**Background**
A maker of small automation machines drives feed screws and belts that start and stop many times a minute. It needs a 100 W AC servo motor with position feedback and two short leads. The 200 V class drive is already in the machine.

**Goals**
- 0.32 N m continuously at 3000 r/min, 0.95 N m for short peaks, and 5000 r/min at most.
- No more than 1.25 A continuous and 4 A peak from the drive.
- Rotor inertia up to 0.06 kg cm².
- Position at 10,000 counts a turn, with enough rotor angle to start the phases, over one serial pair with a 5 V supply.
- Shaft loads of 68 N radial, at the middle of the shaft end, and 58 N axial in either direction. Bearings last 15,000 h at 3000 r/min under both.

**Constraints**
- Standard 40 mm servo face: 40 mm square flange, 30 h7 register 3 mm high, two M4 bolts on a 46 mm circle.
- Shaft end 8 h6, 25 mm long, with a 3 x 3 x 14 key and an M3 end thread.
- At most 105 mm behind the mounting face. The body stays inside the 40 mm square except on top, where it may rise 36 mm above the axis, leads not counted.
- At most 0.55 kg with leads.
- IP65, except at the shaft and the plugs.
- Rated torque in still air of 40 °C, bolted to an aluminium plate of 100 x 80 x 10 mm.
- The leads end in Mini-Universal MATE-N-LOK plugs: four-way for U, V, W and earth, six-way for the encoder. Pulling, pushing or twisting a lead must not reach its connections.
- 50,000 motors a year.

The designer's answer:

**What the shaft end asks of the inside**

At 3000 r/min, 0.32 N m x 314 rad/s is 100 W. The 68 N radial load acts 12.5 mm ahead of the mounting face. With bearing centres 4 and 71 mm behind the face, the front bearing carries 68 x 83.5 / 67 = 85 N and the rear one 17 N. Bending in the 8 mm shaft at the front bearing is 68 x 16.5 / 50.3 = 22 MPa. Even three times that, for the notch at the shoulder, is light for C45, which bears about 250 MPa in reversed bending.

The 40 mm square is the real limit. A 38 mm square body round a 36 mm stator leaves a wall of 1 mm at mid-side.

**Rotor diameter: torque against inertia**

Torque goes with diameter squared times length, and inertia with the fourth power times length. A 20 mm rotor with a 45.85 mm stack has 0.057 kg cm²: magnets 0.025, yokes 0.015, brass balance rings 0.008, shaft and the rest 0.009. A 24 mm rotor of equal torque would be shorter, but would have about 1.44 times the inertia, 0.08, and would take winding room.

Sixteen bought neodymium arcs form eight poles in two rows. Twelve teeth and eight poles cog every 15°, so the rows are offset by 7.5° to cancel the main part. The yokes are sintered, because ribs that space the magnets then come free with the pressing. Glass tape binds the magnets and leaves an air gap of 0.3 mm.

**Twelve teeth, wound one at a time**

A one-piece stator would have slots that open only 0.75 mm to the bore, too narrow for a winding needle to lay ordered layers. Separate teeth are wound from outside and then joined. Each takes 58 turns of 0.3 mm wire: nested, they need 58 x 0.10 = 5.8 of the 7.0 mm² beside the tooth.

I estimate 0.35 N m per ampere when hot. That means 0.91 A for rated torque and, with a little saturation, 2.8 A for the peak. At most 85 V at 3000 r/min becomes at most 142 V at 5000 with the same current, within the drive's 200 V.

The laminations are 0.35 mm electrical steel from a progressive die. Moulded PPS insulators cap each tooth, and folded polyester film closes a sleeve round each coil side. A ring-shaped board links the coils, so no loose joints lie among the coil ends.

**Getting 21 W out through the flange**

The wire carries 0.91 / 0.0707 = 12.9 A/mm², and a phase has 6.1 ohm cold. Hot, the loss is 3 x 0.91² x 8.3 = 21 W. So the wound ring is potted in epoxy and the aluminium frame is shrunk onto it.

An extruded tube with a separate front plate would put one more joint between winding and machine, and would need one more seal. A die-cast A380 frame carries flange, body and front bearing seat in one piece, and the volume pays for its die. Casting leaves the seats rough, so both ends are turned.

The frame's bore is 36 K6 and the ring is gauged to 36.06 ±0.012, which gives 0.045 to 0.085 mm of grip. At 107 °C aluminium outgrows steel by 36 x 11.5e-6 x 87 = 0.036 mm, so at least 0.009 mm remains if nothing yields. At the tight end the wall stretches by 0.085 / 36 = 0.24 % on average, about where A380 starts to yield, and by more where it is only 1 mm thick. There it will yield, and some grip is lost for good. What is left when hot must be worked out before release. Grip after a first heating must be measured; if it is too small, the ring must also be bonded into the frame.

**One bearing fixed, at the encoder's end**

The front bearing enters through the stator, so its 19 mm must pass the 20.6 mm bore, and nothing can clamp it from inside. It floats on a 25 N wave washer. The rear bearing is fixed: a screwed plate holds its outer ring and the encoder hub clamps its inner ring. This also keeps the encoder's gap steady.

Inward thrust and preload put 58 + 25 = 83 N on the rear 606. With an axial factor of 1.5 the equivalent load is 0.56 x 17 + 1.5 x 83 = 134 N, and (2260 / 134)³ million turns is about 27,000 h. Outward thrust works against the preload and leaves 58 - 25 = 33 N on the 606. The front 698 is loaded less. Both have C3 clearance, because the k5 journals take up part of it.

**10,000 counts on a 22 mm disc**

A disc with 2500 lines would have a pitch of 0.023 mm at the 9.3 mm track radius. The emitter's beam spreads by 1.5°, which blurs 0.018 mm over the largest gap of 0.7 mm and would wash such lines out. With 625 lines the pitch is 0.093 mm and the blur is a fifth of it. The detector interpolates fourfold to 2500 pulses, or 10,000 counts.

The nominal gap is 0.4 mm and needs no shim. A moulded holder dowels the emitter to the bracket and the board to the holder. The commutation tracks start the phases. On the back of the board a controller counts the pulses and sends the position through a line driver, and a regulator makes 3.3 V from the 5 V supply.

**Two leads through a sealed skin**

Taking both leads out at the rear would bring the phase cores past the encoder, through a bracket already full of bearing, dowel and screws. The power lead therefore has its own cover on the frame. A keyed plug reaches through a window to the coil board, and the earth core has its own screw on a cast boss. The encoder lead leaves a tilted cap on the rear cover.

Covers and cap are moulded in flame-retardant PBT-GF30. The 1 mm gaskets of hydrogenated nitrile are squeezed to 0.8 mm by hard stops, so screw torque cannot crush them. The O-ring on the bracket's spigot is squeezed by the same fifth. On each lead a crimped flange is trapped between a rubber bush and posts or ledges. The encoder cores lie in a service loop behind the board, which gives the slack to unplug them.

**Building it, and reaching it again**

The teeth are stacked, insulated and wound, joined into a ring and laser-welded. The coil board is soldered on, the ring is potted and tested, and the frame is shrunk on at 180 °C. Yokes, magnets, both bearings and the bracket go onto the shaft as one unit, which enters from the rear. The power lead is plugged, earthed and covered. Holder, hub and disc follow; the disc is centred and phased before its bond sets. The board stores the angle that remains. Encoder lead, cover and cap close the motor.

The encoder can be reached again by cutting the sealant between the two covers and removing the cap and four cover screws. The potted stator cannot be repaired.

**Against the brief**

- Torque and current: 0.32 N m at 0.91 A and 0.95 N m at 2.8 A are estimates, to be tested, as is running at 5000 r/min.
- Inertia: 0.057 kg cm² by calculation, just within the limit of 0.06.
- Counts: 10,000 by design; contrast and starting angle are to be tested.
- Shaft loads and life: the bearings' fatigue life is met by calculation, about 27,000 h against 15,000. How long their grease lasts near 107 °C is to be tested.
- Mounting face and shaft end: sizes met, with a 40 mm flange, a register of 30 x 3 mm, two 4.3 mm holes on 46 mm, and a shaft end of 8 x 25 mm with its 3 x 3 x 14 key and M3 thread. The fits h7 and h6 are noted in the model, but must still be entered in its tolerances. The frame's rear lugs stand behind the two M4 bolts, so these are tightened from the side.
- Size: met, 100 mm of 105 behind the face and 32 mm of 36 above the axis; the sides stay inside the flange.
- Mass: about 540 g by calculation, just within the limit of 550 g, so it has to be weighed.
- IP65 and lead retention: to be tested. Plain nitrile near 107 °C would age, so O-ring, gaskets and bushes are of hydrogenated nitrile, which costs more.
- Heat: to be tested, and the weakest point. A stack of 37.8 mm would give the torque, and on a blackened plate I estimate 112 °C in its winding and 107 °C at the frame. A bright plate adds about 18 °C. That would bring the polyester film to its 130 °C class and the encoder's chips to their 125 °C grade, and leave almost no grip on the smallest stator rings. A dark or larger plate would help, but the brief promises neither, so the stack is 8 mm longer. With 1.21 times the length and 1.17 times the wire, rated torque costs 1.17 / 1.21² = 0.80 of the winding's loss. On a bright plate the winding then rises by (72 + 18) x 0.80 = 72 °C, to about 112 °C again, with the frame near 107 °C. The 8 mm cost about 60 g and 0.008 kg cm², which the brief only just allows; 13 mm, all that the length limit leaves, would break both limits. A frame this hot burns at a touch. A guard on the motor would leave the 40 mm square, so it has to be the machine's: the label on the frame shows the hot-surface sign, and the mounting sheet, still to be written, must ask for a perforated guard round the motor. My estimates are for open air: the guard will add to them, and mass and inertia leave hardly any room for a still longer stack. If the motor runs too hot inside it, the buyer must be asked for a dark or larger plate.
- Plugs: met, four ways for U, V, W and earth and six for the encoder; way 1 of the six-way plug stays empty.
- Encoder supply and serial pair: wired, with controller, line driver and 3.3 V regulator on the board, but to be tested; the small resistors and capacitors round them are not drawn. The regulator alone can turn 1.7 V x 0.15 A = 0.26 W into heat, on top of the frame's 107 °C, so the heat test must also show that the chips keep within their 125 °C grade. At full load the regulator would not: 18 K / 0.26 W allows 69 K/W, and a SOT-23-5 on a small board has about 200. Its true load has to be worked out, and unless that is far smaller, a package with a heat pad or a switching regulator must replace it.
- Volume: 50,000 a year suits the dies and moulds chosen.

**Next**

The guard is the machine's and is not in the model. It must stand before a motor runs within reach of a hand. The second step holds up the motor's release, the third the shipping of motors.

1. Settle the guard with the machine's maker.
2. Run the heat test on a bright plate, in still air of 40 °C and then inside that guard, and check inertia and mass on the same motors.
3. Heat-age sealed motors, then spray them.

design.py (build123d, millimetres) builds the pieces and their assembly, and ends with product, the parts list, where each made piece names the folder of its shop programs. Its other words: bodies: what moves as one, the first standing still; joins: how the copies of a body hold; joints: a tree, each at 0 in the pose drawn; cables: drawn only; order: each copy with the way it comes from, and how far; show: about six seconds of the product at work; stands: false if it is held, hung or bolted down; mounted: what a wall, door or bench holds; in_place: wound, tied or threaded where it sits; carries: the load of its use; yearly: how many are made in a year; spec: the ratings, loads, sizes and flows of such a product; drives: what moves each axis; tools: tool points with their payload; tolerances: datums, sizes and fits that matter, by piece. Part 1 of 2:

FILE: design.py
"""100 W AC servo motor, 40 mm flange: 8 poles, 12 teeth, optical encoder, two leads.

Motor axes: z runs back from the mounting face, y is up, x is toward the nameplate side.
"""

import math

from build123d import *


# Flange and frame
FLANGE, FLANGE_T, FLANGE_R = 40, 6, 3.7
PILOT_D, PILOT_H = 30, 3  # 30 h7 register of the 40 mm servo flange
BOLT_CIRCLE, BOLT_HOLE = 46, 4.3  # two M4 bolts of the 40 mm servo flange
BODY, BODY_R, FRAME_L = 38, 3.5, 71
RELIEF_AT, RELIEF_R, LUG_Z, LUG_DRAFT = 12, 5, 61, 2  # bolt reliefs in two opposite corners
BAND_W, BAND_DEEP = 1.8, 0.25
GROOVE_AT, GROOVE_W, GROOVE_DEEP, GROOVE_FROM, GROOVE_TO = 10, 2.2, 0.7, 9, 68
SHAFT_HOLE, COIL_ROOM_D, STATOR_D = 9, 35.2, 36
UNDERCUT = (0.15, 1)  # lets the stack's sharp edge seat on its shoulder
FRONT_HUB_D, FRONT_HUB_Z, FRONT_WALL = 23, 6.3, 3.5
WINDOW, WINDOW_R, WINDOW_X = (11.4, 4), 1.6, -1.8  # way for the phase plug
EARTH_X, EARTH_Z, EARTH_BOSS_D, EARTH_BOSS_H = 6.7, 66.9, 5.4, 3  # the boss gives the M3 earth screw 4.8 of thread
STOP_X, STOP, STOP_H = 3.8, (2.2, 2.8), 3.5  # two posts stand behind the power lead's ferrule, low enough for it to ride over on the plugged cores
TIE_AT = 15.8  # four M3 bracket screws
TIE_THREAD = 6.3
TAP_ROOM = 1  # drilled beyond a blind thread
LEAD_IN = 0.3  # chamfer of bores and spigots
EDGE_BREAK = 0.3  # round the mounting face
GATE_FLAT = 0.7  # sinks a moulding's gate, so that its vestige clears the bore round it

# Bearings: bore, outside, width, inner ring's rim, outer ring's bore
FRONT_BEARING = (8, 19, 6, 11.5, 12)  # 698
REAR_BEARING = (6, 17, 6, 9.6, 10.1)  # 606: 27,000 h at 3000 r/min under thrust and preload, 83 N
FRONT_BEARING_Z, REAR_BEARING_Z = 1, 68
FRONT_SEAT_D = 19.01  # the outer ring slides
WAVE_OD, WAVE_ID, WAVE_T, WAVE_HIGH, WAVE_FREE = 18.6, 15.3, 0.25, 1, 1.55  # 25 N of preload
SPACER_OD, SPACER_ID, SPACER_T, SPACER_LIP_D, SPACER_LIP_H = 18.8, 13, 0.9, 15, 0.7
SEAT_FLOOR_Z = FRONT_BEARING_Z - WAVE_HIGH - SPACER_T
CORE_Z = FRONT_BEARING_Z + FRONT_BEARING[2]
HUB_Z = REAR_BEARING_Z + REAR_BEARING[2]

# Stator: 58 turns a tooth give 0.35 N m/A at the shaft when hot, and take at most 85 V at 3000 r/min
TEETH, STACK_Z, SHEETS, SHEET_T = 12, 11.25, 131, 0.35  # long enough to keep the winding near 112 C on a bright plate
STATOR_BORE, SHRINK_FIT = 20.6, 0.06  # the welded ring is gauged to 0.012 each way, and stays tight in its K6 bore when hot
TOOTH_W, SHOE_W, SLOT_FROM, SLOT_TO, SLOT_R = 3.2, 4.6, 11.1, 15.7, 0.25
TONGUE_AT, TONGUE_D, BEAD_R = 17, 0.8, 0.2  # the weld bead lies in a groove, under the fitted diameter
PEGS, PEG_D, PEG_H, PEG_GRIP = (12.6, 15), 1, 0.2, 0.02  # interlocks
TENON_AT, TENON, TENON_L, TENON_GRIP = 16.8, (0.9, 1.5), 2, 0.04  # each insulator plugs into a slot in the yoke
LINER_T, LINER_CUFF, SLOT_PLAY = 0.125, 1.5, 0.06  # 6 kV film; the play lies between two wrapped coils
LINER_LIP, SEPARATOR_FOOT = 1.3, 2.2  # laps of 1 and 1.5: the shortest way from wire to iron is 1.6, in adhesive and resin
INSULATOR_H, INSULATOR_ID, INSULATOR_OD, SADDLE_H, SADDLE_R = 4.4, 20.7, 34.7, 2, 0.5
CHEEK_H, INNER_CHEEK_W, OUTER_CHEEK_W, REST_W = 3.5, 4.8, 7.6, 2.4  # the rest on the outer cheek carries the board
WIRE_D, WRAP_H = 0.3, 0.7  # each end of a coil is wrapped round a pin
TERMINAL_R, TERMINAL_ANGLE, TERMINAL_D, TERMINAL_FOOT, TERMINAL_GRIP = 16.6, 7, 0.6, 1.5, 0.01  # the knurled foot bites into its hole and stays clear of the iron
RING_BOARD_OD, RING_BOARD_ID, RING_BOARD_T, COIL_HOLE, LEAD_OUT = 35.5, 21, 1, 0.85, 0.4
FRONT_RESIN, REAR_RESIN, RESIN_DRAFT = (35, 4.7), (35.85, 6.3), 0.5  # diameter and height beyond the stack
PHASE_SOCKET, PHASE_SOCKET_Y, PHASE_SOCKET_LIFT = (12, 4.8, 4.2), 11.2, 0.6  # it stands on its legs, with resin under it
PHASE_PITCH, PHASE_LEG_Y, PHASE_LEG_D, PHASE_HOLE = 3.5, 12.2, 0.8, 1
PHASE_PLUG, PHASE_PLUG_IN, PHASE_PLUG_TOP = (10.4, 3), 3.6, 20.8
STACK_L = SHEETS * SHEET_T
STACK_MIDDLE, STACK_END = STACK_Z + STACK_L / 2, STACK_Z + STACK_L
RING_BOARD_Z = STACK_END + INSULATOR_H
PHASE_SOCKET_Z = RING_BOARD_Z + RING_BOARD_T + PHASE_SOCKET_LIFT
WINDOW_Z = PHASE_SOCKET_Z + PHASE_SOCKET[2] / 2
TOOTH_ANGLES = [k * 360 / TEETH for k in range(TEETH)]

# Rotor
SHAFT_D, SHAFT_OUT = 8, 25  # 8 h6 shaft end
KEY_W, KEY_L, KEY_SEAT, KEY_Z, KEY_ANGLE = 3, 14, 1.8, -17, 35  # DIN 6885 A
KEYWAY_W = 2.98  # P9, 2.969 to 2.994: it grips the key
END_THREAD, CENTRE_D = 6, 3.6  # M3 and a 60 degree centre in both ends
CORE_D, COLLAR_D, COLLAR_L, NECK_D, TAIL_END = 10, 11.5, 2.5, 8, 81.7
JOURNAL_GRIP, CORE_GRIP, SLIP = 0.006, 0.02, 0.02  # k5 journals, 200 MPa in the pressed yokes, slip fit of the hub
POLES, YOKE_D, RIB_W, RIB_H, SKEW = 8, 15.4, 0.6, 0.4, 7.5
MAGNET_H, MAGNET_EDGE, MAGNET_ARC, BOND = 2.15, 1.6, 39, 0.05
ROTOR_D, WRAP_T = 20, 0.1
BALANCE_D, BALANCE_T, BALANCE_GRIP = 19.6, 3.5, 0.03  # they bring the rotor to 0.057 kg cm2
BALANCE_BORE = CORE_D + CORE_GRIP - BALANCE_GRIP
ROW_L = STACK_L / 2
COLLAR_Z = STACK_END + BALANCE_T

# Rear bracket
BRACKET_T = 4.6
BRACKET_WEB = 2.6
SPIGOT_L, SPIGOT_ID, SPIGOT_PLAY = 3.2, 31.4, 0.03
O_RING_ID, O_RING_CORD, O_GROOVE_D, O_GROOVE_W, O_GROOVE_Z = 34, 1, 34.4, 1.5, -1.55
REAR_HUB_D, REAR_HUB_SHORT, BRACKET_HOLE = 21, 0.15, 14.4  # the narrowest bearing still stands proud and is clamped
RIM_OD, RIM_ID, RIM_H = 34.3, 32.5, 1.8  # centres cover and optics holder
RETAINER_AT, RETAINER_T, RETAINER_OD, RETAINER_ID, RETAINER_EAR = 11, 2, 20.6, 14.4, 6.4
BRACKET_END = FRAME_L + BRACKET_T

# Encoder: 625 lines at a pitch of 0.093, interpolated to 2500 pulses, or 10,000 counts.
# The disc runs 0.4 from the mask. With 0.2 of scatter and 0.1 of end play under thrust, three quarters of the contrast are left.
HUB_NOSE_D, HUB_FLANGE_D, HUB_FLANGE_T, HUB_SEAT, HUB_L, HUB_BORE_L = 8.4, 11.6, 1.2, 10, 11, 8.3
DISC_D, DISC_ID, DISC_T, DISC_PLAY, TRACK_R = 22, 8, 0.8, 0.2, 9.3  # the play lets the disc be centred before its bond sets
HOLDER_H, HOLDER_ID, HOLDER_WALL, HOLDER_FOOT_D, HOLDER_FOOT_T = 11.4, 27.4, 1.2, 32.4, 1.2
POST_R, POST_ANGLES, POST_D = 13.9, (30, 150, 270), 4.4
DOWEL_R, DOWEL_ANGLES, DOWEL_D, DOWEL_L, DOWEL_HOLE, DOWEL_BOSS_D = 14.4, (120, 300), 1.45, 1.4, 1.5, 2.8  # moulded on the holder
OPTICS_ANGLE, EMITTER_Z, EMITTER_D, EMITTER_RIM_D, EMITTER_H, NEST_H = 210, 2.6, 4.7, 5.4, 5.2, 5.5  # TO-46 can
LEG_R, LEG_PITCH, LEG_D, LEG_HOLE = 12.8, 2.54, 0.45, 0.7
DETECTOR, MASK = (4, 5, 1.5), (3, 2.6, 0.3)  # the mask lies within the beam of 4.2
BOARD_D, BOARD_T, BOARD_HOLE = 33.4, 1.6, 7
SOCKET, SOCKET_Y, SOCKET_PITCH, PLUG_OUT, WIRE_LEVEL = (9.5, 4, 4.2), 9, 1.25, 2, 1.9  # JST GH, five ways
CONTROLLER, LINE_DRIVER, REGULATOR = (4, 4, 0.6), (3, 3, 1), (2.9, 1.6, 1.1)  # on the board's back, clear of the service loop
CONTROLLER_AT, LINE_DRIVER_AT, REGULATOR_AT = (8, -6.5), (-5, -7), (1.2, -8)
BOARD_Z = BRACKET_END + HOLDER_H

# Covers
GASKET_T, GASKET_GAP, GASKET_PLAY = 1, 0.8, 0.15  # 50 Shore, squeezed by a fifth when the cover lands on its feet
COVER_L, COVER_BACK, COVER_SEAT, COVER_DRAFT = 23.6, 21.8, 21.2, 0.6
COVER_WALL, COVER_ROOM_D, COVER_ROOM_R, COVER_FOOT_AT = 1.8, 34.4, 2, (8.1, 17.1)
FLUTE_AT, FLUTE_R, DOME_D, DOME_TOP_D = 12.3, 4.5, 33, 29
COVER_SCREW_R, COVER_SCREW_ANGLES = 19.4, (58, 148, 238, 328)
TOWER_W, TOWER_LEAN, TOWER_NOSE, TOWER_RIDGE, TOWER_HEEL = 24, 5, (25.8, 0.9), (31.4, 13.6), 25.2  # points are y, z
CAP_TILT, CAP_AT, CAP_T, CAP_SCREW_X = 24, (25.2, 8.7), 3.7, 8.7
CAP_SCREW_L, CAP_PILOT, CAP_PILOT_L = 9.5, 1.7, 6.5
POCKET_W, POCKET_H, POCKET_AT, POCKET_DEEP = 8, 4.4, (4.6, 21.4), 6.4  # two pockets core the tower's heel from the rear
WELL_W, WELL_FRONT, WELL_REAR, WELL_BOSS_D, WELL_BOSS_L = 17, 7.2, 7, 4.6, 3
REBATE_FRONT, REBATE_REAR = (10.8, 8.4), (10.1, -8.3)  # corners of the cap's gasket, which lies sunk in the tower
LEDGE_X, LEDGE_T = 4.2, 2  # two ribs in the well stand behind the encoder lead's ferrule
HOOD_Z, HOOD_L, HOOD_W, HOOD_TOP_W, HOOD_H = 49, 26.5, 24, 20, 12.2
HOOD_WALL, DAM_Z, DAM_T = 1.5, 70, 0.9  # a cross wall seals on the frame, ahead of the bracket's seam
HOOD_TOP_FROM, HOOD_TOP_TO, HOOD_HEEL = 1, 17.3, 3.3
NOTCH_Z, NOTCH_X, NOTCH_R, NOTCH_FLOOR, HOOD_SCREW_X = 60, 9.2, 3.1, 3.6, 8.7
NOTCH_WALL, HOOD_FOOT_D = 1.1, 4.4
OUTLET_Y, OUTLET_WALL = 25.5, 2.5
CABLE_D, CABLE_HOLE = 6.5, 6.9
BUSH_D, BUSH_L, BUSH_RIM_D, BUSH_RIM_T, BUSH_SEAT = 8.4, 2.3, 9.4, 1.2, 8
FERRULE_D, FERRULE_L, FERRULE_FLANGE, FERRULE_FLANGE_T = 7.7, 4, (12.4, 9.4), 0.5  # the trapped flange takes pull, push and twist
POWER_FLANGE = (9.2, 9.2)  # the power lead's ferrule passes between the cover's screw recesses
FERRULE_AT = 1  # from the outlet's wall: the flange squeezes the bush's rim by a sixth
LABEL_T, NAMEPLATE, NAMEPLATE_AT = 0.1, (18.4, 23), (-0.7, 85.8)
WARNING_SIDE, WARNING_R, WARNING_AT = 16.5, 1.5, (-2.2, 34.3)
COVER_Z = BRACKET_END + GASKET_GAP
HOOD_Y = BODY / 2 + GASKET_GAP
OUTLET_Z = HOOD_Z + OUTLET_WALL + 0.1
FERRULE_BACK = FERRULE_AT + FERRULE_FLANGE_T

# Leads: Mini-Universal MATE-N-LOK plugs, 4.14 pitch
WAY_PITCH, PLUG_L, PLUG_H, SILO, SILO_L, PLUG_LIP = 4.14, 14.5, 9.8, 3.8, 9.8, 0.6
LATCH_W, LATCH_GAP, LATCH_T = 4.4, 1.6, 1.3
CAVITY_D, CONTACT_D, CONTACT_FROM, CONTACT_TO, CRIMP_WALL = 2.8, 1.4, -8, 9, 0.2
SLEEVE_L, SLEEVE_STEP, SLEEVE_D, SLEEVE_NECK_D, SLEEVE_WALL = 26.5, 17, 8, 6.4, 0.4
POWER_CORE_D, SIGNAL_CORE_D, MARKER_L = 1.8, 1, 5
SLACK_BEND, SLACK_W, SLACK_POINTS = 3, 6.1, 24  # the encoder's cores lie in a service loop behind the board

# Screws
M2_CLEAR, M3_CLEAR, CSK_D = 2.3, 3.4, 4.5
WASHER_T, SPRING_WASHER_T, LOCK_WASHER_T, HUB_WASHER_T = 0.3, 0.5, 0.7, 0.4
KNURL_LINES, KNURL_DEEP = 30, 0.12
TAG_D, TAG_T, TAG_BARREL, TAG_BARREL_D, TAG_ANGLE = 5.5, 0.5, (4, 8.5), 2.8, 8  # crimped ring lug of the earth core

UP = (Align.CENTER, Align.CENTER, Align.MIN)
DOWN = (Align.CENTER, Align.CENTER, Align.MAX)
CORNERS = [(1, 1), (-1, 1), (-1, -1), (1, -1)]
SEAT = Plane((0, *CAP_AT), x_dir=(1, 0, 0), z_dir=(0, math.cos(math.radians(CAP_TILT)), -math.sin(math.radians(CAP_TILT))))  # on the tower
REBATE = SEAT.offset(-GASKET_GAP)  # under the cap's gasket
TOP = Plane((0, BODY / 2, 0), x_dir=(-1, 0, 0), z_dir=(0, 1, 0))  # the frame's top face; its y is the motor's z


def tan(degrees):
    return math.tan(math.radians(degrees))


def polar(radius, degrees):
    return radius * math.cos(math.radians(degrees)), radius * math.sin(math.radians(degrees))


BOLT_HOLES = [polar(BOLT_CIRCLE / 2, a) for a in (45, 225)]
TIE_HOLES = [(sx * TIE_AT, sy * TIE_AT) for sx, sy in CORNERS]
COVER_HOLES = [polar(COVER_SCREW_R, a) for a in COVER_SCREW_ANGLES]
POST_HOLES = [polar(POST_R, a) for a in POST_ANGLES]
RETAINER_HOLES = [(RETAINER_AT, 0), (-RETAINER_AT, 0)]
DOWEL_HOLES = [polar(DOWEL_R, a) for a in DOWEL_ANGLES]
TOP_HOLES = [(HOOD_SCREW_X, NOTCH_Z), (-HOOD_SCREW_X, NOTCH_Z)]  # on TOP
EARTH_HOLE, WINDOW_AT = (-EARTH_X, EARTH_Z), (-WINDOW_X, WINDOW_Z)  # on TOP
HOOD_HOLES = [(s * HOOD_SCREW_X, NOTCH_Z - HOOD_Z) for s in (1, -1)]
CAP_HOLES = [(CAP_SCREW_X, 0), (-CAP_SCREW_X, 0)]
TERMINALS = [polar(TERMINAL_R, s * TERMINAL_ANGLE) for s in (-1, 1)]  # a coil's finish and start, on its tooth
COIL_HOLES = [polar(TERMINAL_R, a + s * TERMINAL_ANGLE) for a in TOOTH_ANGLES for s in (-1, 1)]
PHASE_LEGS = [(WINDOW_X + k * PHASE_PITCH, PHASE_LEG_Y) for k in (1, 0, -1)]  # U, V, W
LEG_HOLES = [tuple(Vector(LEG_R, s * LEG_PITCH / 2).rotate(Axis.Z, OPTICS_ANGLE))[:2] for s in (-1, 1)]


def outline(points, plane=Plane.XZ):
    """A polygon as a sketch; on XZ its points are radius and height."""
    with BuildSketch(plane) as sketch:
        Polygon(*points, align=None)
    return sketch.sketch


def ring_section(bore, outside, length, edge):
    """Half section of a ring with all four edges broken."""
    r, R = bore / 2, outside / 2
    return outline([(r + edge, 0), (R - edge, 0), (R, edge), (R, length - edge), (R - edge, length), (r + edge, length), (r, length - edge), (r, edge)])


# ---------------------------------------------------------------- housing

def frame_bore():
    """Radius and z of the frame's inside, from the pilot's face to the rear."""
    seat, hub, room, bore = FRONT_SEAT_D / 2, FRONT_HUB_D / 2, COIL_ROOM_D / 2, STATOR_D / 2
    deep, long = UNDERCUT
    return [(SHAFT_HOLE / 2, -PILOT_H), (SHAFT_HOLE / 2, SEAT_FLOOR_Z - 0.3), (seat - 1.5, SEAT_FLOOR_Z - 0.3), (seat - 1.2, SEAT_FLOOR_Z),
            (seat, SEAT_FLOOR_Z), (seat, FRONT_HUB_Z - LEAD_IN), (seat + LEAD_IN, FRONT_HUB_Z), (hub, FRONT_HUB_Z),
            (hub + 0.2, FRONT_WALL + 0.8), (hub + 1, FRONT_WALL), (room - 2.3, FRONT_WALL), (room - 1.5, FRONT_WALL + 0.8), (room - 1.3, FRONT_HUB_Z),
            (room, FRONT_HUB_Z), (room, STACK_Z), (bore + deep, STACK_Z), (bore + deep, STACK_Z + long / 2), (bore, STACK_Z + long),
            (bore, FRAME_L - 2 * LEAD_IN), (bore + LEAD_IN, FRAME_L)]


def frame_skin():
    """The frame's outside: flange, body, bolt reliefs, side grooves, and what stands under the power cover."""
    with BuildPart() as skin:
        with BuildSketch():
            RectangleRounded(FLANGE, FLANGE, FLANGE_R)
        extrude(amount=FLANGE_T)
        with BuildSketch(Plane.XY.offset(FLANGE_T)):
            RectangleRounded(BODY, BODY, BODY_R)
        extrude(amount=FRAME_L - FLANGE_T)
        with BuildPart(mode=Mode.PRIVATE) as relief:
            with BuildSketch(Plane.XY.offset(FLANGE_T)):
                with Locations((RELIEF_AT, RELIEF_AT)):
                    RectangleRounded(3 * RELIEF_R, 3 * RELIEF_R, RELIEF_R, align=Align.MIN)
            extrude(amount=FRAME_L)
            split(bisect_by=Plane((TIE_AT, TIE_AT, LUG_Z), z_dir=(tan(LUG_DRAFT), tan(LUG_DRAFT), -1)))
            with BuildSketch(Plane.XY.offset(FLANGE_T)):  # the seat of the bolt's washer is a little wider
                with Locations((RELIEF_AT - BAND_DEEP, RELIEF_AT - BAND_DEEP)):
                    RectangleRounded(3 * RELIEF_R, 3 * RELIEF_R, RELIEF_R, align=Align.MIN)
            extrude(amount=BAND_W)
        with PolarLocations(0, 2):
            add(relief.part, mode=Mode.SUBTRACT)
        for side in (1, -1):
            with BuildSketch(Plane((side * BODY / 2, 0, (GROOVE_FROM + GROOVE_TO) / 2), x_dir=(0, 0, 1), z_dir=(-side, 0, 0))):
                with GridLocations(0, 2 * GROOVE_AT, 1, 2):
                    Rectangle(GROOVE_TO - GROOVE_FROM, GROOVE_W)
            extrude(amount=GROOVE_DEEP, taper=15, mode=Mode.SUBTRACT)
        with BuildSketch(TOP):
            with Locations(EARTH_HOLE):
                Circle(EARTH_BOSS_D / 2)
        extrude(amount=EARTH_BOSS_H, taper=2)
        with BuildSketch(TOP):
            with Locations(*[(s * STOP_X, OUTLET_Z + FERRULE_BACK) for s in (1, -1)]):
                RectangleRounded(*STOP, 0.5, align=(Align.CENTER, Align.MIN))
        extrude(amount=STOP_H, taper=1.5)
    return skin.part


def make_frame():
    with BuildPart() as frame:
        add(frame_skin())
        chamfer(frame.edges().group_by(Axis.Z)[0], EDGE_BREAK)
        revolve(outline([(0, 0), (0, -PILOT_H), (PILOT_D / 2 - LEAD_IN, -PILOT_H), (PILOT_D / 2, LEAD_IN - PILOT_H), (PILOT_D / 2, 0)]), Axis.Z)
        revolve(outline([(0, -PILOT_H), *frame_bore(), (0, FRAME_L)]), Axis.Z, mode=Mode.SUBTRACT)
        with Locations(*BOLT_HOLES):
            Cylinder(BOLT_HOLE / 2, FLANGE_T, align=UP, mode=Mode.SUBTRACT)
        with Locations(*[(x, y, FRAME_L) for x, y in TIE_HOLES]):
            Cylinder(3 / 2, TIE_THREAD, align=DOWN, mode=Mode.SUBTRACT)  # M3
            Cylinder(2.5 / 2, TIE_THREAD + TAP_ROOM, align=DOWN, mode=Mode.SUBTRACT)
        with BuildSketch(TOP):
            with Locations(*TOP_HOLES):
                Circle(2 / 2)  # M2
            with Locations(WINDOW_AT):
                RectangleRounded(*WINDOW, WINDOW_R)
        extrude(amount=-5, mode=Mode.SUBTRACT)
        with BuildSketch(TOP):
            with Locations(EARTH_HOLE):
                Circle(3 / 2)  # M3
        extrude(amount=5, both=True, mode=Mode.SUBTRACT)
    return frame.part


def bracket_blank(stock=0):
    """The rear bracket without its bores, groove and holes; stock lies on the faces that are turned."""
    web, hub_face = BRACKET_T - BRACKET_WEB, REAR_BEARING_Z + REAR_HUB_SHORT - FRAME_L - stock
    spigot, tip, inner = (STATOR_D - SPIGOT_PLAY) / 2 + stock, -SPIGOT_L - stock, SPIGOT_ID / 2
    with BuildPart() as blank:
        with BuildSketch(Plane.XY.offset(-stock)):
            RectangleRounded(BODY, BODY, BODY_R)
        extrude(amount=BRACKET_T + 2 * stock, taper=1)
        revolve(outline([(0, 0), (0, tip), (spigot - LEAD_IN, tip), (spigot, tip + 2 * LEAD_IN), (spigot + stock / 4, 0)]), Axis.Z)
        revolve(outline([(0, tip), (inner, tip), (inner - 0.2, web - 0.8), (inner - 1, web), (0, web)]), Axis.Z, mode=Mode.SUBTRACT)
        with BuildSketch(Plane.XY.offset(hub_face)) as hub:
            Circle(REAR_HUB_D / 2)
            SlotCenterToCenter(2 * RETAINER_AT, RETAINER_EAR - 1)
            fillet([v for v in hub.vertices() if abs(v.X) < RETAINER_AT - 0.5 and abs(v.Y) > 1], 1)
        extrude(amount=web - hub_face + 0.5, taper=-2.5)
        rim = [(RIM_ID / 2 - 1.5 * stock, BRACKET_T), (RIM_OD / 2 + 1.5 * stock, BRACKET_T), (RIM_OD / 2 + stock, BRACKET_T + RIM_H + stock), (RIM_ID / 2 - stock, BRACKET_T + RIM_H + stock)]
        revolve(outline(rim), Axis.Z)
    return blank.part


def make_rear_bracket():
    floor, seat, hub_face = HUB_Z - FRAME_L, REAR_BEARING[1] / 2, REAR_BEARING_Z + REAR_HUB_SHORT - FRAME_L
    with BuildPart() as bracket:
        add(bracket_blank())
        bore = [(0, hub_face), (seat + LEAD_IN, hub_face), (seat, hub_face + LEAD_IN), (seat, floor), (BRACKET_HOLE / 2, floor), (BRACKET_HOLE / 2, BRACKET_T), (0, BRACKET_T)]
        revolve(outline(bore), Axis.Z, mode=Mode.SUBTRACT)
        with BuildSketch(Plane.XZ):
            with Locations((O_GROOVE_D / 2, O_GROOVE_Z)):
                Rectangle(2, O_GROOVE_W, align=(Align.MIN, Align.CENTER))
        revolve(axis=Axis.Z, mode=Mode.SUBTRACT)
        chamfer(bracket.edges().group_by(Axis.Z)[-1].sort_by(SortBy.RADIUS)[-1], LEAD_IN)
        with BuildSketch():
            with Locations(*TIE_HOLES):
                Circle(M3_CLEAR / 2)
            with Locations(DOWEL_HOLES[0]):
                Circle(DOWEL_HOLE / 2)
            with Locations(*COVER_HOLES, *POST_HOLES):
                Circle(2 / 2)  # M2
        extrude(amount=BRACKET_T, mode=Mode.SUBTRACT)
        with Locations(*[(x, y, BRACKET_T) for x, y in RETAINER_HOLES]):
            CounterSinkHole(M2_CLEAR / 2, CSK_D / 2, counter_sink_angle=90)
    return bracket.part


def make_bearing_retainer():
    with BuildPart() as retainer:
        with BuildSketch() as plate:
            Circle(RETAINER_OD / 2)
            SlotCenterToCenter(2 * RETAINER_AT, RETAINER_EAR)
            fillet([v for v in plate.vertices() if abs(v.X) < RETAINER_AT - 0.5 and abs(v.Y) > 1], 1)
            Circle(RETAINER_ID / 2, mode=Mode.SUBTRACT)
            with Locations(*RETAINER_HOLES):
                Circle(2 / 2, mode=Mode.SUBTRACT)  # M2
        extrude(amount=RETAINER_T)
    return retainer.part


def make_washer_spacer():
    top = SPACER_T + SPACER_LIP_H
    with BuildPart() as spacer:
        revolve(outline([(SPACER_ID / 2, 0), (SPACER_OD / 2 - LEAD_IN, 0), (SPACER_OD / 2, LEAD_IN), (SPACER_OD / 2, SPACER_T),
                         (SPACER_LIP_D / 2, SPACER_T), (SPACER_LIP_D / 2 - 0.1, top), (SPACER_ID / 2, top)]), Axis.Z)
        split(bisect_by=Plane.YZ.offset(SPACER_OD / 2 - GATE_FLAT), keep=Keep.BOTTOM)
    return spacer.part


# ---------------------------------------------------------------- stator

def tooth_outline():
    half = 180 / TEETH
    with BuildSketch() as tooth:
        side = [(STATOR_BORE / 2 - 1, SHOE_W / 2), (SLOT_FROM, SHOE_W / 2), (SLOT_FROM, TOOTH_W / 2), (SLOT_TO, TOOTH_W / 2),
                (SLOT_TO, SLOT_TO * tan(half)), polar(STATOR_D / 2 + 1, half)]
        Polygon(*[(x, -y) for x, y in side], *reversed(side), align=None)
        fillet([v for v in tooth.vertices() if abs(abs(v.Y) - TOOTH_W / 2) < 0.01], SLOT_R)
    return tooth.sketch


def tenon_outline(grip=0):
    with BuildSketch() as tenon:
        Rectangle(*[size + grip for size in TENON])
        chamfer(tenon.vertices(), 0.25)
    return tenon.sketch


def make_stator_lamination():
    """One tooth along x, with a tongue and a groove in its yoke, a slot for the insulators and two half-sheared interlocks."""
    half = 180 / TEETH
    with BuildPart() as lamination:
        with BuildSketch():
            add(tooth_outline())
            Circle((STATOR_D + SHRINK_FIT) / 2, mode=Mode.INTERSECT)
            Circle(STATOR_BORE / 2, mode=Mode.SUBTRACT)
            with Locations(polar(TONGUE_AT, half)):
                Circle(TONGUE_D / 2)
            with Locations(polar(TONGUE_AT, -half)):
                Circle(TONGUE_D / 2, mode=Mode.SUBTRACT)
            with Locations(polar(STATOR_D / 2, half), polar(STATOR_D / 2, -half)):
                Circle(BEAD_R, mode=Mode.SUBTRACT)
            with Locations((TENON_AT, 0)):
                add(tenon_outline(), mode=Mode.SUBTRACT)
        extrude(amount=SHEET_T)
        with Locations(*[(x, 0) for x in PEGS]):
            Cylinder(PEG_D / 2, PEG_H, align=UP, mode=Mode.SUBTRACT)
        with Locations(*[(x, 0, SHEET_T) for x in PEGS]):
            Cylinder((PEG_D + PEG_GRIP) / 2, PEG_H, align=UP)
    return lamination.part


def slot_side(x, inset=0):
    """A point on the flank of a wrapped coil, or so far inside it."""
    return x, x * tan(180 / TEETH) - (SLOT_PLAY / 2 + inset) / math.cos(math.pi / TEETH)


def slot_outline(inset=0, side=0, yoke=0):
    """Half a slot, beside the tooth, or a line so far inside it; side and yoke move those two edges further in."""
    inner, outer, flank = SLOT_FROM + inset, SLOT_TO - inset - yoke, TOOTH_W / 2 + inset
    with BuildSketch() as slot:
        Polygon((inner, flank), (outer, flank), slot_side(outer, inset + side), slot_side(inner, inset + side), align=None)
        fillet(slot.vertices(), SLOT_R - inset)
    return slot.sketch


def side_band(start, end, inset):
    """A strip along the flank of a wrapped coil, which reaches so far in."""
    return outline([slot_side(start, inset), slot_side(end, inset), slot_side(end, -1), slot_side(start, -1)], Plane.XY)


def make_slot_liner():
    """Adhesive film on shoe, tooth and yoke, with a lip over the coil and cuffs that lie on the insulators."""
    with BuildPart() as liner:
        with BuildSketch():
            add(slot_outline(side=LINER_T))
            add(slot_outline(LINER_T, side=LINER_T), mode=Mode.SUBTRACT)
            add(side_band(SLOT_FROM + LINER_LIP, SLOT_TO + 1, 4 * LINER_T), mode=Mode.SUBTRACT)
        extrude(amount=STACK_L / 2 + LINER_CUFF, both=True)
    return liner.part


def make_phase_separator():
    """Its foot is stuck inside the liner's outer leg. It is folded over the wound coil onto the liner's lip, and so closes the sleeve."""
    with BuildPart() as separator:
        with BuildSketch():
            add(slot_outline(yoke=LINER_T))
            add(slot_outline(LINER_T, yoke=LINER_T), mode=Mode.SUBTRACT)
            with Locations((SLOT_FROM + SLOT_R, SEPARATOR_FOOT)):
                Rectangle(SLOT_TO, SLOT_TO, align=Align.MIN, mode=Mode.INTERSECT)
        extrude(amount=STACK_L / 2 + LINER_CUFF, both=True)
    return separator.part


def insulator_body():
    """What stands on the stack: a saddle for the turns between two cheeks."""
    with BuildPart() as body:
        with BuildSketch(Plane.YZ.offset(SLOT_FROM - 0.2)) as bed:
            Rectangle(TOOTH_W, SADDLE_H, align=(Align.CENTER, Align.MIN))
            fillet(bed.vertices().group_by(Axis.Y)[-1], SADDLE_R)
        extrude(amount=SLOT_TO - SLOT_FROM + 0.4)
        with BuildSketch():
            with Locations((SLOT_FROM, 0)):
                Rectangle(2, INNER_CHEEK_W, align=(Align.MAX, Align.CENTER))
            with Locations((SLOT_TO, 0)):
                Rectangle(2, OUTER_CHEEK_W, align=(Align.MIN, Align.CENTER))
            Circle(INSULATOR_OD / 2, mode=Mode.INTERSECT)
            Circle(INSULATOR_ID / 2, mode=Mode.SUBTRACT)
        extrude(amount=CHEEK_H, taper=0.6)
        with BuildSketch(Plane.XY.offset(CHEEK_H)):
            with Locations((SLOT_TO + 0.1, 0)):
                Rectangle(INSULATOR_OD / 2 - SLOT_TO - 0.3, REST_W, align=(Align.MIN, Align.CENTER))
        extrude(amount=INSULATOR_H - CHEEK_H, taper=1)
    return body.part


def make_insulator():
    """End cap of a tooth, the same at both ends; the rear one takes the coil's two pins."""
    with BuildPart() as insulator:
        add(insulator_body())
        with BuildSketch():
            with Locations((TENON_AT, 0)):
                add(tenon_outline(TENON_GRIP))
        extrude(amount=-TENON_L)
        chamfer(insulator.edges().group_by(Axis.Z)[0], 0.2)
        with Locations(*[(x, 0) for x in PEGS]):
            Cylinder(PEG_D / 2 + 0.05, PEG_H + 0.05, align=UP, mode=Mode.SUBTRACT)
        with Locations(*[(x, y, TERMINAL_FOOT) for x, y in TERMINALS]):
            Cylinder((TERMINAL_D - TERMINAL_GRIP) / 2, CHEEK_H, align=UP, mode=Mode.SUBTRACT)
    return insulator.part


def make_terminal_pin():
    """Its knurl is left out."""
    with BuildPart() as pin:
        Cylinder(TERMINAL_D / 2, INSULATOR_H + RING_BOARD_T + LEAD_OUT - TERMINAL_FOOT, align=UP)
        chamfer(pin.edges().filter_by(GeomType.CIRCLE), 0.15)
    return pin.part


def coil_body():
    """The outside of a coil, thicker toward the yoke, and the wraps of its two ends."""
    wide, long = TOOTH_W + 2 * LINER_T, STACK_L + 2 * SADDLE_H
    with BuildPart() as body:
        for x in (SLOT_FROM + LINER_T, SLOT_TO - 2 * LINER_T):
            build = slot_side(x, LINER_T)[1] - wide / 2
            with BuildSketch(Plane.YZ.offset(x)):
                RectangleRounded(wide + 2 * build, long + 2 * build, SADDLE_R + build)
        loft(ruled=True)
        with Locations(*[(x, y, STACK_L / 2 + CHEEK_H) for x, y in TERMINALS]):
            Cylinder(TERMINAL_D / 2 + WIRE_D, WRAP_H, align=UP)
            with Locations((0, 0, WIRE_D)):
                Box(1.3, WIRE_D, WIRE_D, align=(Align.MAX, Align.CENTER, Align.CENTER))
    return body.part


def make_coil():
    """58 turns of 0.34 over the enamel fill five sixths of their 7 mm2 in ordered layers; the turns are one solid."""
    with BuildPart() as coil:
        add(coil_body())
        with BuildSketch(Plane.YZ):
            RectangleRounded(TOOTH_W + 2 * LINER_T, STACK_L + 2 * SADDLE_H, SADDLE_R)
        extrude(amount=SLOT_TO, mode=Mode.SUBTRACT)
        lip = extrude(side_band(SLOT_FROM, SLOT_FROM + LINER_LIP, 2 * LINER_T), STACK_L / 2 + LINER_CUFF, both=True, mode=Mode.PRIVATE)
        with Locations(Pos(), Rot(180, 0, 0)):
            add([lip, make_slot_liner(), make_phase_separator()], mode=Mode.SUBTRACT)
        with Locations(*TERMINALS):
            Cylinder(TERMINAL_D / 2, STACK_L, align=UP, mode=Mode.SUBTRACT)
    return coil.part


def make_potting():
    """Resin, poured under vacuum round the finished ring as it stands in a cup and a sleeve, on a mandrel of the bore's size.
    It runs through the slots and buries both coil ends, the pins, the board and the socket's legs."""
    half, bore = STACK_L / 2, STATOR_BORE / 2
    front, rear = [[(size / 2, side * half), (size / 2 - high * tan(RESIN_DRAFT), side * (half + high)), (bore, side * (half + high))]
                   for side, (size, high) in ((-1, FRONT_RESIN), (1, REAR_RESIN))]
    with BuildPart() as tooth:  # all that the resin flows round, at one tooth
        with BuildSketch():
            add(tooth_outline())
            with Locations((SLOT_FROM, 0)):
                Rectangle(SLOT_TO - SLOT_FROM, TOOTH_W + 3 * SLOT_R, align=(Align.MIN, Align.CENTER))
        extrude(amount=half, both=True)
        add(coil_body())
        for turn in (Pos(), Rot(180, 0, 0)):
            add(turn * Pos(0, 0, half) * insulator_body())
            extrude(turn * slot_outline(), half + LINER_CUFF, both=True)
        with Locations(*[(x, y, half + TERMINAL_FOOT) for x, y in TERMINALS]):
            add(make_terminal_pin())
    with BuildPart() as resin:
        revolve(outline([*front, *reversed(rear), (TONGUE_AT, half), (TONGUE_AT, -half)]), Axis.Z)
        with PolarLocations(0, TEETH):
            add(tooth.part, mode=Mode.SUBTRACT)
        with Locations((0, 0, RING_BOARD_Z - STACK_MIDDLE)):
            add(tube(RING_BOARD_ID, RING_BOARD_OD, RING_BOARD_T), mode=Mode.SUBTRACT)
        with Locations((0, 0, PHASE_SOCKET_Z - STACK_MIDDLE)):
            add(make_phase_socket(), mode=Mode.SUBTRACT)
    return resin.part


def make_connection_board():
    with BuildPart() as board:
        with BuildSketch():
            Circle(RING_BOARD_OD / 2)
            Circle(RING_BOARD_ID / 2, mode=Mode.SUBTRACT)
            with Locations(*COIL_HOLES):
                Circle(COIL_HOLE / 2, mode=Mode.SUBTRACT)
            with Locations(*PHASE_LEGS):
                Circle(PHASE_HOLE / 2, mode=Mode.SUBTRACT)
        extrude(amount=RING_BOARD_T)
    return board.part


def phase_plug_outline():
    """The two large corners key the plug."""
    with BuildSketch() as section:
        Rectangle(*PHASE_PLUG)
        fillet(section.vertices().group_by(Axis.Y)[0], 1.2)
        fillet(section.vertices().group_by(Axis.Y)[-1], 0.5)
    return section.sketch


def make_phase_socket():
    """On the connection board, with its mouth toward the frame's window; its contacts are left out."""
    wide, deep, high = PHASE_SOCKET
    with BuildPart() as socket:
        with Locations((WINDOW_X, PHASE_SOCKET_Y + deep / 2)):
            Box(wide, deep, high, align=UP)
        with Locations(*PHASE_LEGS):
            Cylinder(PHASE_LEG_D / 2, PHASE_SOCKET_LIFT + RING_BOARD_T + LEAD_OUT, align=DOWN)
            Cylinder(PHASE_LEG_D, PHASE_SOCKET_LIFT, align=DOWN)
        extrude(Plane.XZ.offset(-PHASE_SOCKET_Y - deep) * Pos(WINDOW_X, high / 2) * phase_plug_outline(), PHASE_PLUG_IN, mode=Mode.SUBTRACT)
    return socket.part


def make_phase_plug():
    """On the power lead; it reaches through the frame's window, and the cores leave at z = 0."""
    with BuildPart() as plug:
        extrude(phase_plug_outline(), PHASE_SOCKET_Y + PHASE_SOCKET[1] - PHASE_PLUG_IN - PHASE_PLUG_TOP)
        chamfer(plug.edges().group_by(Axis.Z)[0], LEAD_IN)
        with GridLocations(PHASE_PITCH, 0, 3, 1):
            Cylinder(POWER_CORE_D / 2, 2, align=DOWN, mode=Mode.SUBTRACT)
    return plug.part


# ---------------------------------------------------------------- rotor

def shaft_steps():
    """Diameter and end of each step of the shaft, from the output end to the tail."""
    return [(SHAFT_D, FRONT_BEARING_Z - 1), (FRONT_BEARING[0] + JOURNAL_GRIP, CORE_Z), (CORE_D + CORE_GRIP, COLLAR_Z), (COLLAR_D, COLLAR_Z + COLLAR_L),
            (NECK_D, REAR_BEARING_Z), (REAR_BEARING[0] + JOURNAL_GRIP, HUB_Z), (REAR_BEARING[0] - SLIP, TAIL_END)]


def make_shaft():
    with BuildPart() as shaft:
        start = -SHAFT_OUT
        for d, end in shaft_steps():
            with Locations((0, 0, start)):
                Cylinder(d / 2, end - start, align=UP)
            start = end
        rims = shaft.edges().filter_by(GeomType.CIRCLE)
        leading = [max((e for e in rims if abs(e.arc_center.Z - z) < 0.01), key=lambda e: e.radius) for z in (-SHAFT_OUT, CORE_Z, TAIL_END)]
        chamfer(leading, LEAD_IN)
        with BuildSketch(Plane.YZ.offset(SHAFT_D / 2 - KEY_SEAT)):
            with Locations((0, KEY_Z)):
                SlotOverall(KEY_L, KEYWAY_W, rotation=90)
        extrude(amount=SHAFT_D, mode=Mode.SUBTRACT)
        with Locations(Location((0, 0, -SHAFT_OUT), (180, 0, 0)), (0, 0, TAIL_END)):
            Cylinder(3 / 2, END_THREAD, align=DOWN, mode=Mode.SUBTRACT)  # M3
            Cylinder(2.5 / 2, END_THREAD + TAP_ROOM, align=DOWN, mode=Mode.SUBTRACT)
            Cone(3 / 2, CENTRE_D / 2, (CENTRE_D - 3) / 2 / tan(30), align=DOWN, mode=Mode.SUBTRACT)
    return shaft.part


def make_key():
    with BuildPart() as key:
        with BuildSketch():
            SlotOverall(KEY_L, KEY_W)
        extrude(amount=KEY_W)
        chamfer(key.edges().group_by(Axis.Z)[0] + key.edges().group_by(Axis.Z)[-1], 0.2)
    return key.part


def yoke_outline():
    with BuildSketch() as rim:
        Circle(YOKE_D / 2)
        with PolarLocations(YOKE_D / 2, POLES):
            Rectangle(2 * RIB_H, RIB_W)  # spaces the magnets
    return rim.sketch


def make_rotor_yoke():
    with BuildPart() as yoke:
        extrude(yoke_outline(), ROW_L)
        with Locations((0, 0, ROW_L)):
            Hole(CORE_D / 2)
    return yoke.part


def make_magnet():
    """A crowned segment along x."""
    seat = YOKE_D / 2 + BOND
    edge = [polar(r, s * MAGNET_ARC / 2) for r, s in ((seat, -1), (seat + MAGNET_EDGE, -1), (seat + MAGNET_EDGE, 1), (seat, 1))]
    with BuildPart() as magnet:
        with BuildSketch():
            with BuildLine():
                Line(edge[0], edge[1])
                ThreePointArc(edge[1], (seat + MAGNET_H, 0), edge[2])
                Line(edge[2], edge[3])
                ThreePointArc(edge[3], (seat, 0), edge[0])
            make_face()
        extrude(amount=ROW_L, dir=(0, 0, 1))
    return magnet.part


def tube(bore, outside, length):
    with BuildPart() as piece:
        Cylinder(outside / 2, length, align=UP)
        Cylinder(bore / 2, length, align=UP, mode=Mode.SUBTRACT)
    return piece.part


def make_magnet_wrap():
    return tube(ROTOR_D - 2 * WRAP_T, ROTOR_D, STACK_L)


def make_balance_ring():
    with BuildPart() as ring:
        revolve(ring_section(BALANCE_BORE, BALANCE_D, BALANCE_T, LEAD_IN), Axis.Z)
    return ring.part


def bearing_ring(sizes, inner):
    """One ring of a shielded ball bearing; the row of balls is a torus on the outer ring, in the inner ring's raceway."""
    bore, outside, width, rim, shield = sizes
    with BuildPart() as ring:
        revolve(ring_section(bore, rim, width, 0.1) if inner else ring_section(shield, outside, width, 0.2), Axis.Z)
        with Locations((0, 0, width / 2)):
            if inner:
                Torus(rim / 2 + width / 6, width / 4 + 0.03, mode=Mode.SUBTRACT)
            else:
                Torus(rim / 2 + width / 6, width / 4)
    return ring.part


def make_front_bearing_inner_ring():
    return bearing_ring(FRONT_BEARING, inner=True)


def make_front_bearing_outer_ring():
    return bearing_ring(FRONT_BEARING, inner=False)


def make_rear_bearing_inner_ring():
    return bearing_ring(REAR_BEARING, inner=True)


def make_rear_bearing_outer_ring():
    return bearing_ring(REAR_BEARING, inner=False)


def make_wave_washer():
    wave = (WAVE_HIGH - WAVE_T) / 2
    rims = [Edge.make_spline([(*polar(d / 2, a), wave + wave * math.cos(math.radians(3 * a))) for a in range(0, 360, 10)], periodic=True) for d in (WAVE_ID, WAVE_OD)]
    with BuildPart() as washer:
        extrude(Face.make_surface_from_curves(*rims), amount=WAVE_T, dir=(0, 0, 1))
    return washer.part


def make_o_ring():
    with BuildPart() as ring:
        Torus((O_RING_ID + O_RING_CORD) / 2, O_RING_CORD / 2)
    return ring.part


# ---------------------------------------------------------------- encoder

def make_disc_hub():
    bore, nose, flange, pilot = REAR_BEARING[0] / 2, HUB_NOSE_D / 2, HUB_FLANGE_D / 2, (DISC_ID - DISC_PLAY) / 2
    with BuildPart() as hub:
        revolve(outline([(bore + LEAD_IN, 0), (nose, 0), (nose, HUB_SEAT - HUB_FLANGE_T), (flange, HUB_SEAT - HUB_FLANGE_T), (flange, HUB_SEAT),
                         (pilot, HUB_SEAT), (pilot, HUB_L - LEAD_IN), (pilot - LEAD_IN, HUB_L), (M3_CLEAR / 2, HUB_L),
                         (M3_CLEAR / 2, HUB_BORE_L), (bore, HUB_BORE_L), (bore, LEAD_IN)]), Axis.Z)
    return hub.part


def make_code_disc():
    return tube(DISC_ID, DISC_D, DISC_T)


def dowel():
    with BuildPart() as peg:
        Cylinder(DOWEL_D / 2, DOWEL_L, align=UP)
        chamfer(peg.edges().sort_by(Axis.Z)[-1], LEAD_IN)
    return peg.part


def make_optics_holder():
    """Dust ring with a foot, three posts and two dowels for the board, a dowel for the bracket and a nest for the emitter."""
    inner, outer = HOLDER_ID / 2, HOLDER_ID / 2 + HOLDER_WALL
    lean = HOLDER_H * tan(1)
    nest = Plane(x_dir=(*polar(1, OPTICS_ANGLE), 0), origin=(*polar(TRACK_R, OPTICS_ANGLE), 0), z_dir=(0, 0, 1))
    with BuildPart() as holder:
        revolve(outline([(inner - lean, 0), (HOLDER_FOOT_D / 2, 0), (HOLDER_FOOT_D / 2, HOLDER_FOOT_T), (outer + lean, HOLDER_FOOT_T), (outer, HOLDER_H), (inner, HOLDER_H)]), Axis.Z)
        split(bisect_by=Plane.ZX.offset(HOLDER_FOOT_D / 2 - GATE_FLAT), keep=Keep.BOTTOM)
        with BuildSketch():
            with Locations(*POST_HOLES):
                Circle(POST_D / 2)
            with Locations(*DOWEL_HOLES):
                Circle(DOWEL_BOSS_D / 2)
        extrude(amount=HOLDER_H, taper=0.6)
        with Locations(*[(x, y, HOLDER_H) for x, y in DOWEL_HOLES], Location((*DOWEL_HOLES[0], 0), (180, 0, 0))):
            add(dowel())
        with BuildSketch(nest):
            Circle(EMITTER_RIM_D / 2 + 1)
            Rectangle(inner + 0.5 - TRACK_R, EMITTER_RIM_D + 1, align=(Align.MIN, Align.CENTER))
        extrude(amount=NEST_H, taper=0.6)
        with BuildSketch(nest.offset(EMITTER_Z)):
            Circle(EMITTER_RIM_D / 2 + BOND)
        extrude(amount=NEST_H, taper=-0.6, mode=Mode.SUBTRACT)
        with BuildSketch(nest):  # way for the emitter's legs
            with Locations((-0.9, 0)):
                RectangleRounded(LEG_R - TRACK_R + 1.4, LEG_PITCH + 0.8, 0.3, align=(Align.MIN, Align.CENTER))
        extrude(amount=NEST_H, taper=-0.6, mode=Mode.SUBTRACT)
        with BuildSketch():
            with Locations(*POST_HOLES):
                Circle(M2_CLEAR / 2 - 0.05)
        extrude(amount=HOLDER_H, taper=-0.5, mode=Mode.SUBTRACT)
    return holder.part


def make_emitter():
    """Point-source infrared diode behind a collimating lens; its legs are formed round the disc's rim to the board."""
    reach, drop, rise = LEG_R - TRACK_R, 1.5, HOLDER_H - EMITTER_Z + BOARD_T + 0.7
    lens_r, lens_h = 2.1, 1.2
    with BuildPart() as emitter:
        Cylinder(EMITTER_RIM_D / 2, 0.6, align=UP)
        Cylinder(EMITTER_D / 2, EMITTER_H - lens_h, align=UP)
        with BuildSketch(Plane.XZ):
            with BuildLine():
                crown = TangentArc((0, EMITTER_H), (lens_r, EMITTER_H - lens_h), tangent=(1, 0))
                Polyline(crown @ 1, (0, EMITTER_H - lens_h), crown @ 0)
            make_face()
        revolve(axis=Axis.Z)
        for y in (-LEG_PITCH / 2, LEG_PITCH / 2):
            with BuildLine():
                FilletPolyline((0, y, 0), (0, y, -drop), (reach, y, -drop), (reach, y, rise), radius=0.6)
            with BuildSketch():
                with Locations((0, y)):
                    Circle(LEG_D / 2)
            sweep()
    return emitter.part


def make_detector():
    with BuildPart() as detector:
        Box(*DETECTOR, align=DOWN)
    return detector.part


def make_mask():
    with BuildPart() as mask:
        Box(*MASK, align=DOWN)
    return mask.part


def chip(size):
    """On the back of the encoder board; its legs are left out."""
    with BuildPart() as body:
        Box(*size, align=UP)
    return body.part


def make_controller():
    return chip(CONTROLLER)


def make_line_driver():
    return chip(LINE_DRIVER)


def make_regulator():
    return chip(REGULATOR)


def make_encoder_board():
    with BuildPart() as board:
        with BuildSketch():
            Circle(BOARD_D / 2)
            Circle(BOARD_HOLE / 2, mode=Mode.SUBTRACT)
            with Locations(*POST_HOLES):
                Circle(2.2 / 2, mode=Mode.SUBTRACT)
            with Locations(*DOWEL_HOLES):
                Circle(DOWEL_HOLE / 2, mode=Mode.SUBTRACT)
            with Locations(*LEG_HOLES):
                Circle(LEG_HOLE / 2, mode=Mode.SUBTRACT)
        extrude(amount=BOARD_T)
    return board.part


def make_board_socket():
    wide, deep, high = SOCKET
    with BuildPart() as socket:
        Box(wide, deep, high, align=UP)
        with Locations((0, 1, WIRE_LEVEL)):
            Box(wide - 2, deep, 2.4, mode=Mode.SUBTRACT)
        with Locations((1.5, 1, WIRE_LEVEL + 1.2)):
            Box(1, deep, 1, mode=Mode.SUBTRACT)  # keyway
    return socket.part

def make_board_plug():
    wide, deep, _ = SOCKET
    long = deep - 1 + PLUG_OUT
    with BuildPart() as plug:
        with Locations((0, 1 - deep / 2 + long / 2, WIRE_LEVEL)):
            Box(wide - 2, long, 2.4)
            with Locations((1.5, 0, 1.2)):
                Box(0.9, long, 0.9)  # key
        with BuildSketch(Plane.XZ.offset(-deep / 2 - PLUG_OUT)):
            with Locations((0, WIRE_LEVEL)):
                with GridLocations(SOCKET_PITCH, 0, 5, 1):
                    Circle(SIGNAL_CORE_D / 2)
        extrude(amount=1, mode=Mode.SUBTRACT)
    return plug.part


# ---------------------------------------------------------------- covers

def cover_outline(inset=0):
    """A square with four fluted corners, which clear the bracket screws."""
    with BuildSketch() as square:
        Rectangle(BODY - 2 * inset, BODY - 2 * inset)
        with PolarLocations(0, 4):
            with Locations((FLUTE_AT - inset, FLUTE_AT - inset)):
                RectangleRounded(3 * FLUTE_R, 3 * FLUTE_R, FLUTE_R, align=Align.MIN, mode=Mode.SUBTRACT)
        fillet([v for v in square.vertices() if max(abs(v.X), abs(v.Y)) > BODY / 2 - inset - 0.01], 0.5)
    return square.sketch


def cover_feet(play=0):
    """Where the cover stands on the bracket: the tips beside each flute, outside the line of the seal."""
    near, far = [size - play for size in COVER_FOOT_AT]
    with BuildSketch() as feet:
        with PolarLocations(0, 4):
            with Locations((near, far), (far, near)):
                RectangleRounded(FLUTE_R + 1, FLUTE_R + 1, 0.5, align=Align.MIN)
    return feet.sketch


def tower_block():
    """Cable tower and cap as one solid, on the encoder cover's axes."""
    foot, high = BODY / 2 - 1, TOWER_RIDGE[0] + 2
    half = [(TOWER_W / 2 - (y - BODY / 2) * tan(TOWER_LEAN), y) for y in (foot, high)]
    front = CAP_AT[0] - CAP_AT[1] * tan(CAP_TILT)
    with BuildPart() as tower:
        extrude(outline([*half, *[(-x, y) for x, y in reversed(half)]], Plane.XY), COVER_L, taper=COVER_DRAFT)
        side = [(foot + 0.4, 0), (front, 0), TOWER_NOSE, TOWER_RIDGE, (TOWER_HEEL, COVER_L), (foot + 0.4, COVER_L)]
        extrude(outline(side, Plane.YZ), BODY, both=True, mode=Mode.INTERSECT)
        fillet([e for e in tower.edges() if min(v.Y for v in e.vertices()) > TOWER_HEEL - 0.1], 0.5)
    return tower.part


def well_outline(inset=0):
    """The opening under the cap, between its two screw bosses."""
    with BuildSketch() as well:
        with Locations((0, (WELL_FRONT - WELL_REAR) / 2)):
            RectangleRounded(WELL_W - 2 * inset, WELL_FRONT + WELL_REAR - 2 * inset, 0.5)
        with Locations(*[(x, -WELL_BOSS_L / 2) for x, _ in CAP_HOLES]):
            SlotCenterToCenter(WELL_BOSS_L, WELL_BOSS_D + 2 * inset, rotation=90, mode=Mode.SUBTRACT)
        fillet([v for v in well.vertices() if abs(v.Y) < WELL_BOSS_L + WELL_BOSS_D / 2 + 0.5 and abs(v.X) > WELL_W / 2 - inset - 0.01], 0.5)
    return well.sketch


def rebate_outline(side=0, end=0):
    """The outside of the cap's gasket, or so much larger."""
    half = [(REBATE_REAR[0] + side, REBATE_REAR[1] - end), (REBATE_FRONT[0] + side, REBATE_FRONT[1] + end)]
    with BuildSketch() as rebate:
        Polygon(*half, *[(-x, y) for x, y in reversed(half)], align=None)
        fillet(rebate.vertices(), 1)
    return rebate.sketch


def ledge_outline(grow=0):
    with BuildSketch() as ribs:
        with Locations(*[(s * CAP_SCREW_X, 0) for s in (1, -1)]):
            RectangleRounded(2 * (CAP_SCREW_X - LEDGE_X + grow), LEDGE_T + 2 * grow, 0.5)
    return ribs.sketch


def cover_room():
    room, floor = COVER_ROOM_D / 2, COVER_L - COVER_WALL
    with BuildPart() as hollow:
        with BuildSketch(Plane.XZ) as section:
            Polygon((0, 0), (room, 0), (room - floor * tan(COVER_DRAFT), floor - 2.4), (DOME_TOP_D / 2 - 0.6, floor), (0, floor), align=None)
            fillet([v for v in section.vertices() if v.X > 1 and v.Y > 1], COVER_ROOM_R)
        revolve(axis=Axis.Z)
    return hollow.part


def cover_well():
    """The well with its two ledges, and the rebate for the gasket; all draw straight up."""
    down, ledge = Pos(0, -15, 0), SEAT.offset(-FERRULE_BACK)
    with BuildPart() as well:
        loft([REBATE * well_outline(), down * (REBATE * well_outline(0.25))], ruled=True)
        for top, foot in zip(*[shape.faces().sort_by(Axis.X) for shape in (ledge * ledge_outline(), down * (ledge * ledge_outline(0.25)))]):
            loft([top, foot], ruled=True, mode=Mode.SUBTRACT)
        loft([REBATE * rebate_outline(0.1, 0.1), SEAT.offset(0.1) * rebate_outline(0.15, 0.55)], ruled=True)
    return well.part


def cover_moulding():
    """The encoder cover before its pilot holes are drilled."""
    with BuildPart() as cover:
        add(tower_block())
        split(bisect_by=SEAT, keep=Keep.BOTTOM)
        loft([cover_outline(), Pos(0, 0, COVER_BACK) * cover_outline(COVER_BACK * tan(COVER_DRAFT))], ruled=True)
        with BuildSketch():
            add(cover_outline())
            add(cover_feet(), mode=Mode.INTERSECT)
            with Locations(*COVER_HOLES):
                RectangleRounded(M2_CLEAR + 0.4, M2_CLEAR + 0.4, 0.5, mode=Mode.SUBTRACT)
        extrude(amount=-GASKET_GAP)
        with Locations((0, 0, COVER_BACK)):
            Cone(DOME_D / 2, DOME_TOP_D / 2, COVER_L - COVER_BACK, align=UP)
        with BuildSketch(Plane.XY.offset(COVER_BACK)):  # neck between dome and tower
            with Locations((0, BODY / 2 - 3)):
                Rectangle(14, 7)
        extrude(amount=COVER_L - COVER_BACK, taper=5)
        with Locations(*[(x, y, COVER_SEAT) for x, y in COVER_HOLES]):
            Cone(2.8, 2.9, COVER_L - COVER_SEAT, align=UP, mode=Mode.SUBTRACT)  # room for washer and head
        with BuildSketch(Plane.XY.offset(COVER_L)):
            with Locations(POCKET_AT, (-POCKET_AT[0], POCKET_AT[1])):
                RectangleRounded(POCKET_W, POCKET_H, 0.8)
        extrude(amount=-POCKET_DEEP, taper=1, mode=Mode.SUBTRACT)
        add(cover_room(), mode=Mode.SUBTRACT)
        add(cover_well(), mode=Mode.SUBTRACT)
        with BuildSketch(Plane.XY.offset(COVER_SEAT / 2)):
            with Locations(*COVER_HOLES):
                Circle(M2_CLEAR / 2 - 0.05)
        extrude(amount=COVER_SEAT / 2, both=True, taper=-0.5, mode=Mode.SUBTRACT)
    return cover.part


def make_encoder_cover():
    with BuildPart() as cover:
        add(cover_moulding())
        with Locations(SEAT):
            with Locations(*CAP_HOLES):
                Cylinder(CAP_PILOT / 2, CAP_PILOT_L, align=DOWN, mode=Mode.SUBTRACT)
    return cover.part


def make_outlet_cap():
    with BuildPart() as cap:
        add(SEAT.to_local_coords(tower_block()))
        split(bisect_by=Plane.XY)
        revolve(outline([(0, 0), (BUSH_SEAT / 2 + LEAD_IN, 0), (BUSH_SEAT / 2, LEAD_IN), (BUSH_SEAT / 2 - 0.03, BUSH_L), (CABLE_HOLE / 2, BUSH_L),
                         (CABLE_HOLE / 2, CAP_T + 1), (0, CAP_T + 1)]), Axis.Z, mode=Mode.SUBTRACT)
        with Locations(*CAP_HOLES):
            Cylinder(2.5 / 2, CAP_T + 1, align=UP, mode=Mode.SUBTRACT)
    return cap.part


def hood_block(wall=0, front=0):
    """The power cover's outside, or with a wall its room; y runs to the rear and z up."""
    high = HOOD_H - wall
    side = lambda z: HOOD_W / 2 - wall - z * (HOOD_W - HOOD_TOP_W) / 2 / HOOD_H
    nose = [(front, 0), (front + 0.15, high)] if wall else [(0, 0), (HOOD_TOP_FROM, high)]
    with BuildPart() as block:
        extrude(outline([*nose, (HOOD_TOP_TO - 0.4 * wall, high), (HOOD_L - wall - 0.1, HOOD_HEEL - 0.4 * wall), (HOOD_L - wall, 0)], Plane.YZ), HOOD_W, both=True)
        extrude(outline([(side(0), 0), (side(HOOD_H + 1), HOOD_H + 1), (-side(HOOD_H + 1), HOOD_H + 1), (-side(0), 0)]), 2 * HOOD_L, both=True, mode=Mode.INTERSECT)
        fillet([e for e in block.edges() if e.center().Z > 0.1], 0.5)
    return block.part


def notch_outline(radius):
    with BuildSketch() as notches:
        with Locations(*[(s * (NOTCH_X + 5), NOTCH_Z - HOOD_Z) for s in (1, -1)]):
            SlotCenterToCenter(10, 2 * radius)
    return notches.sketch
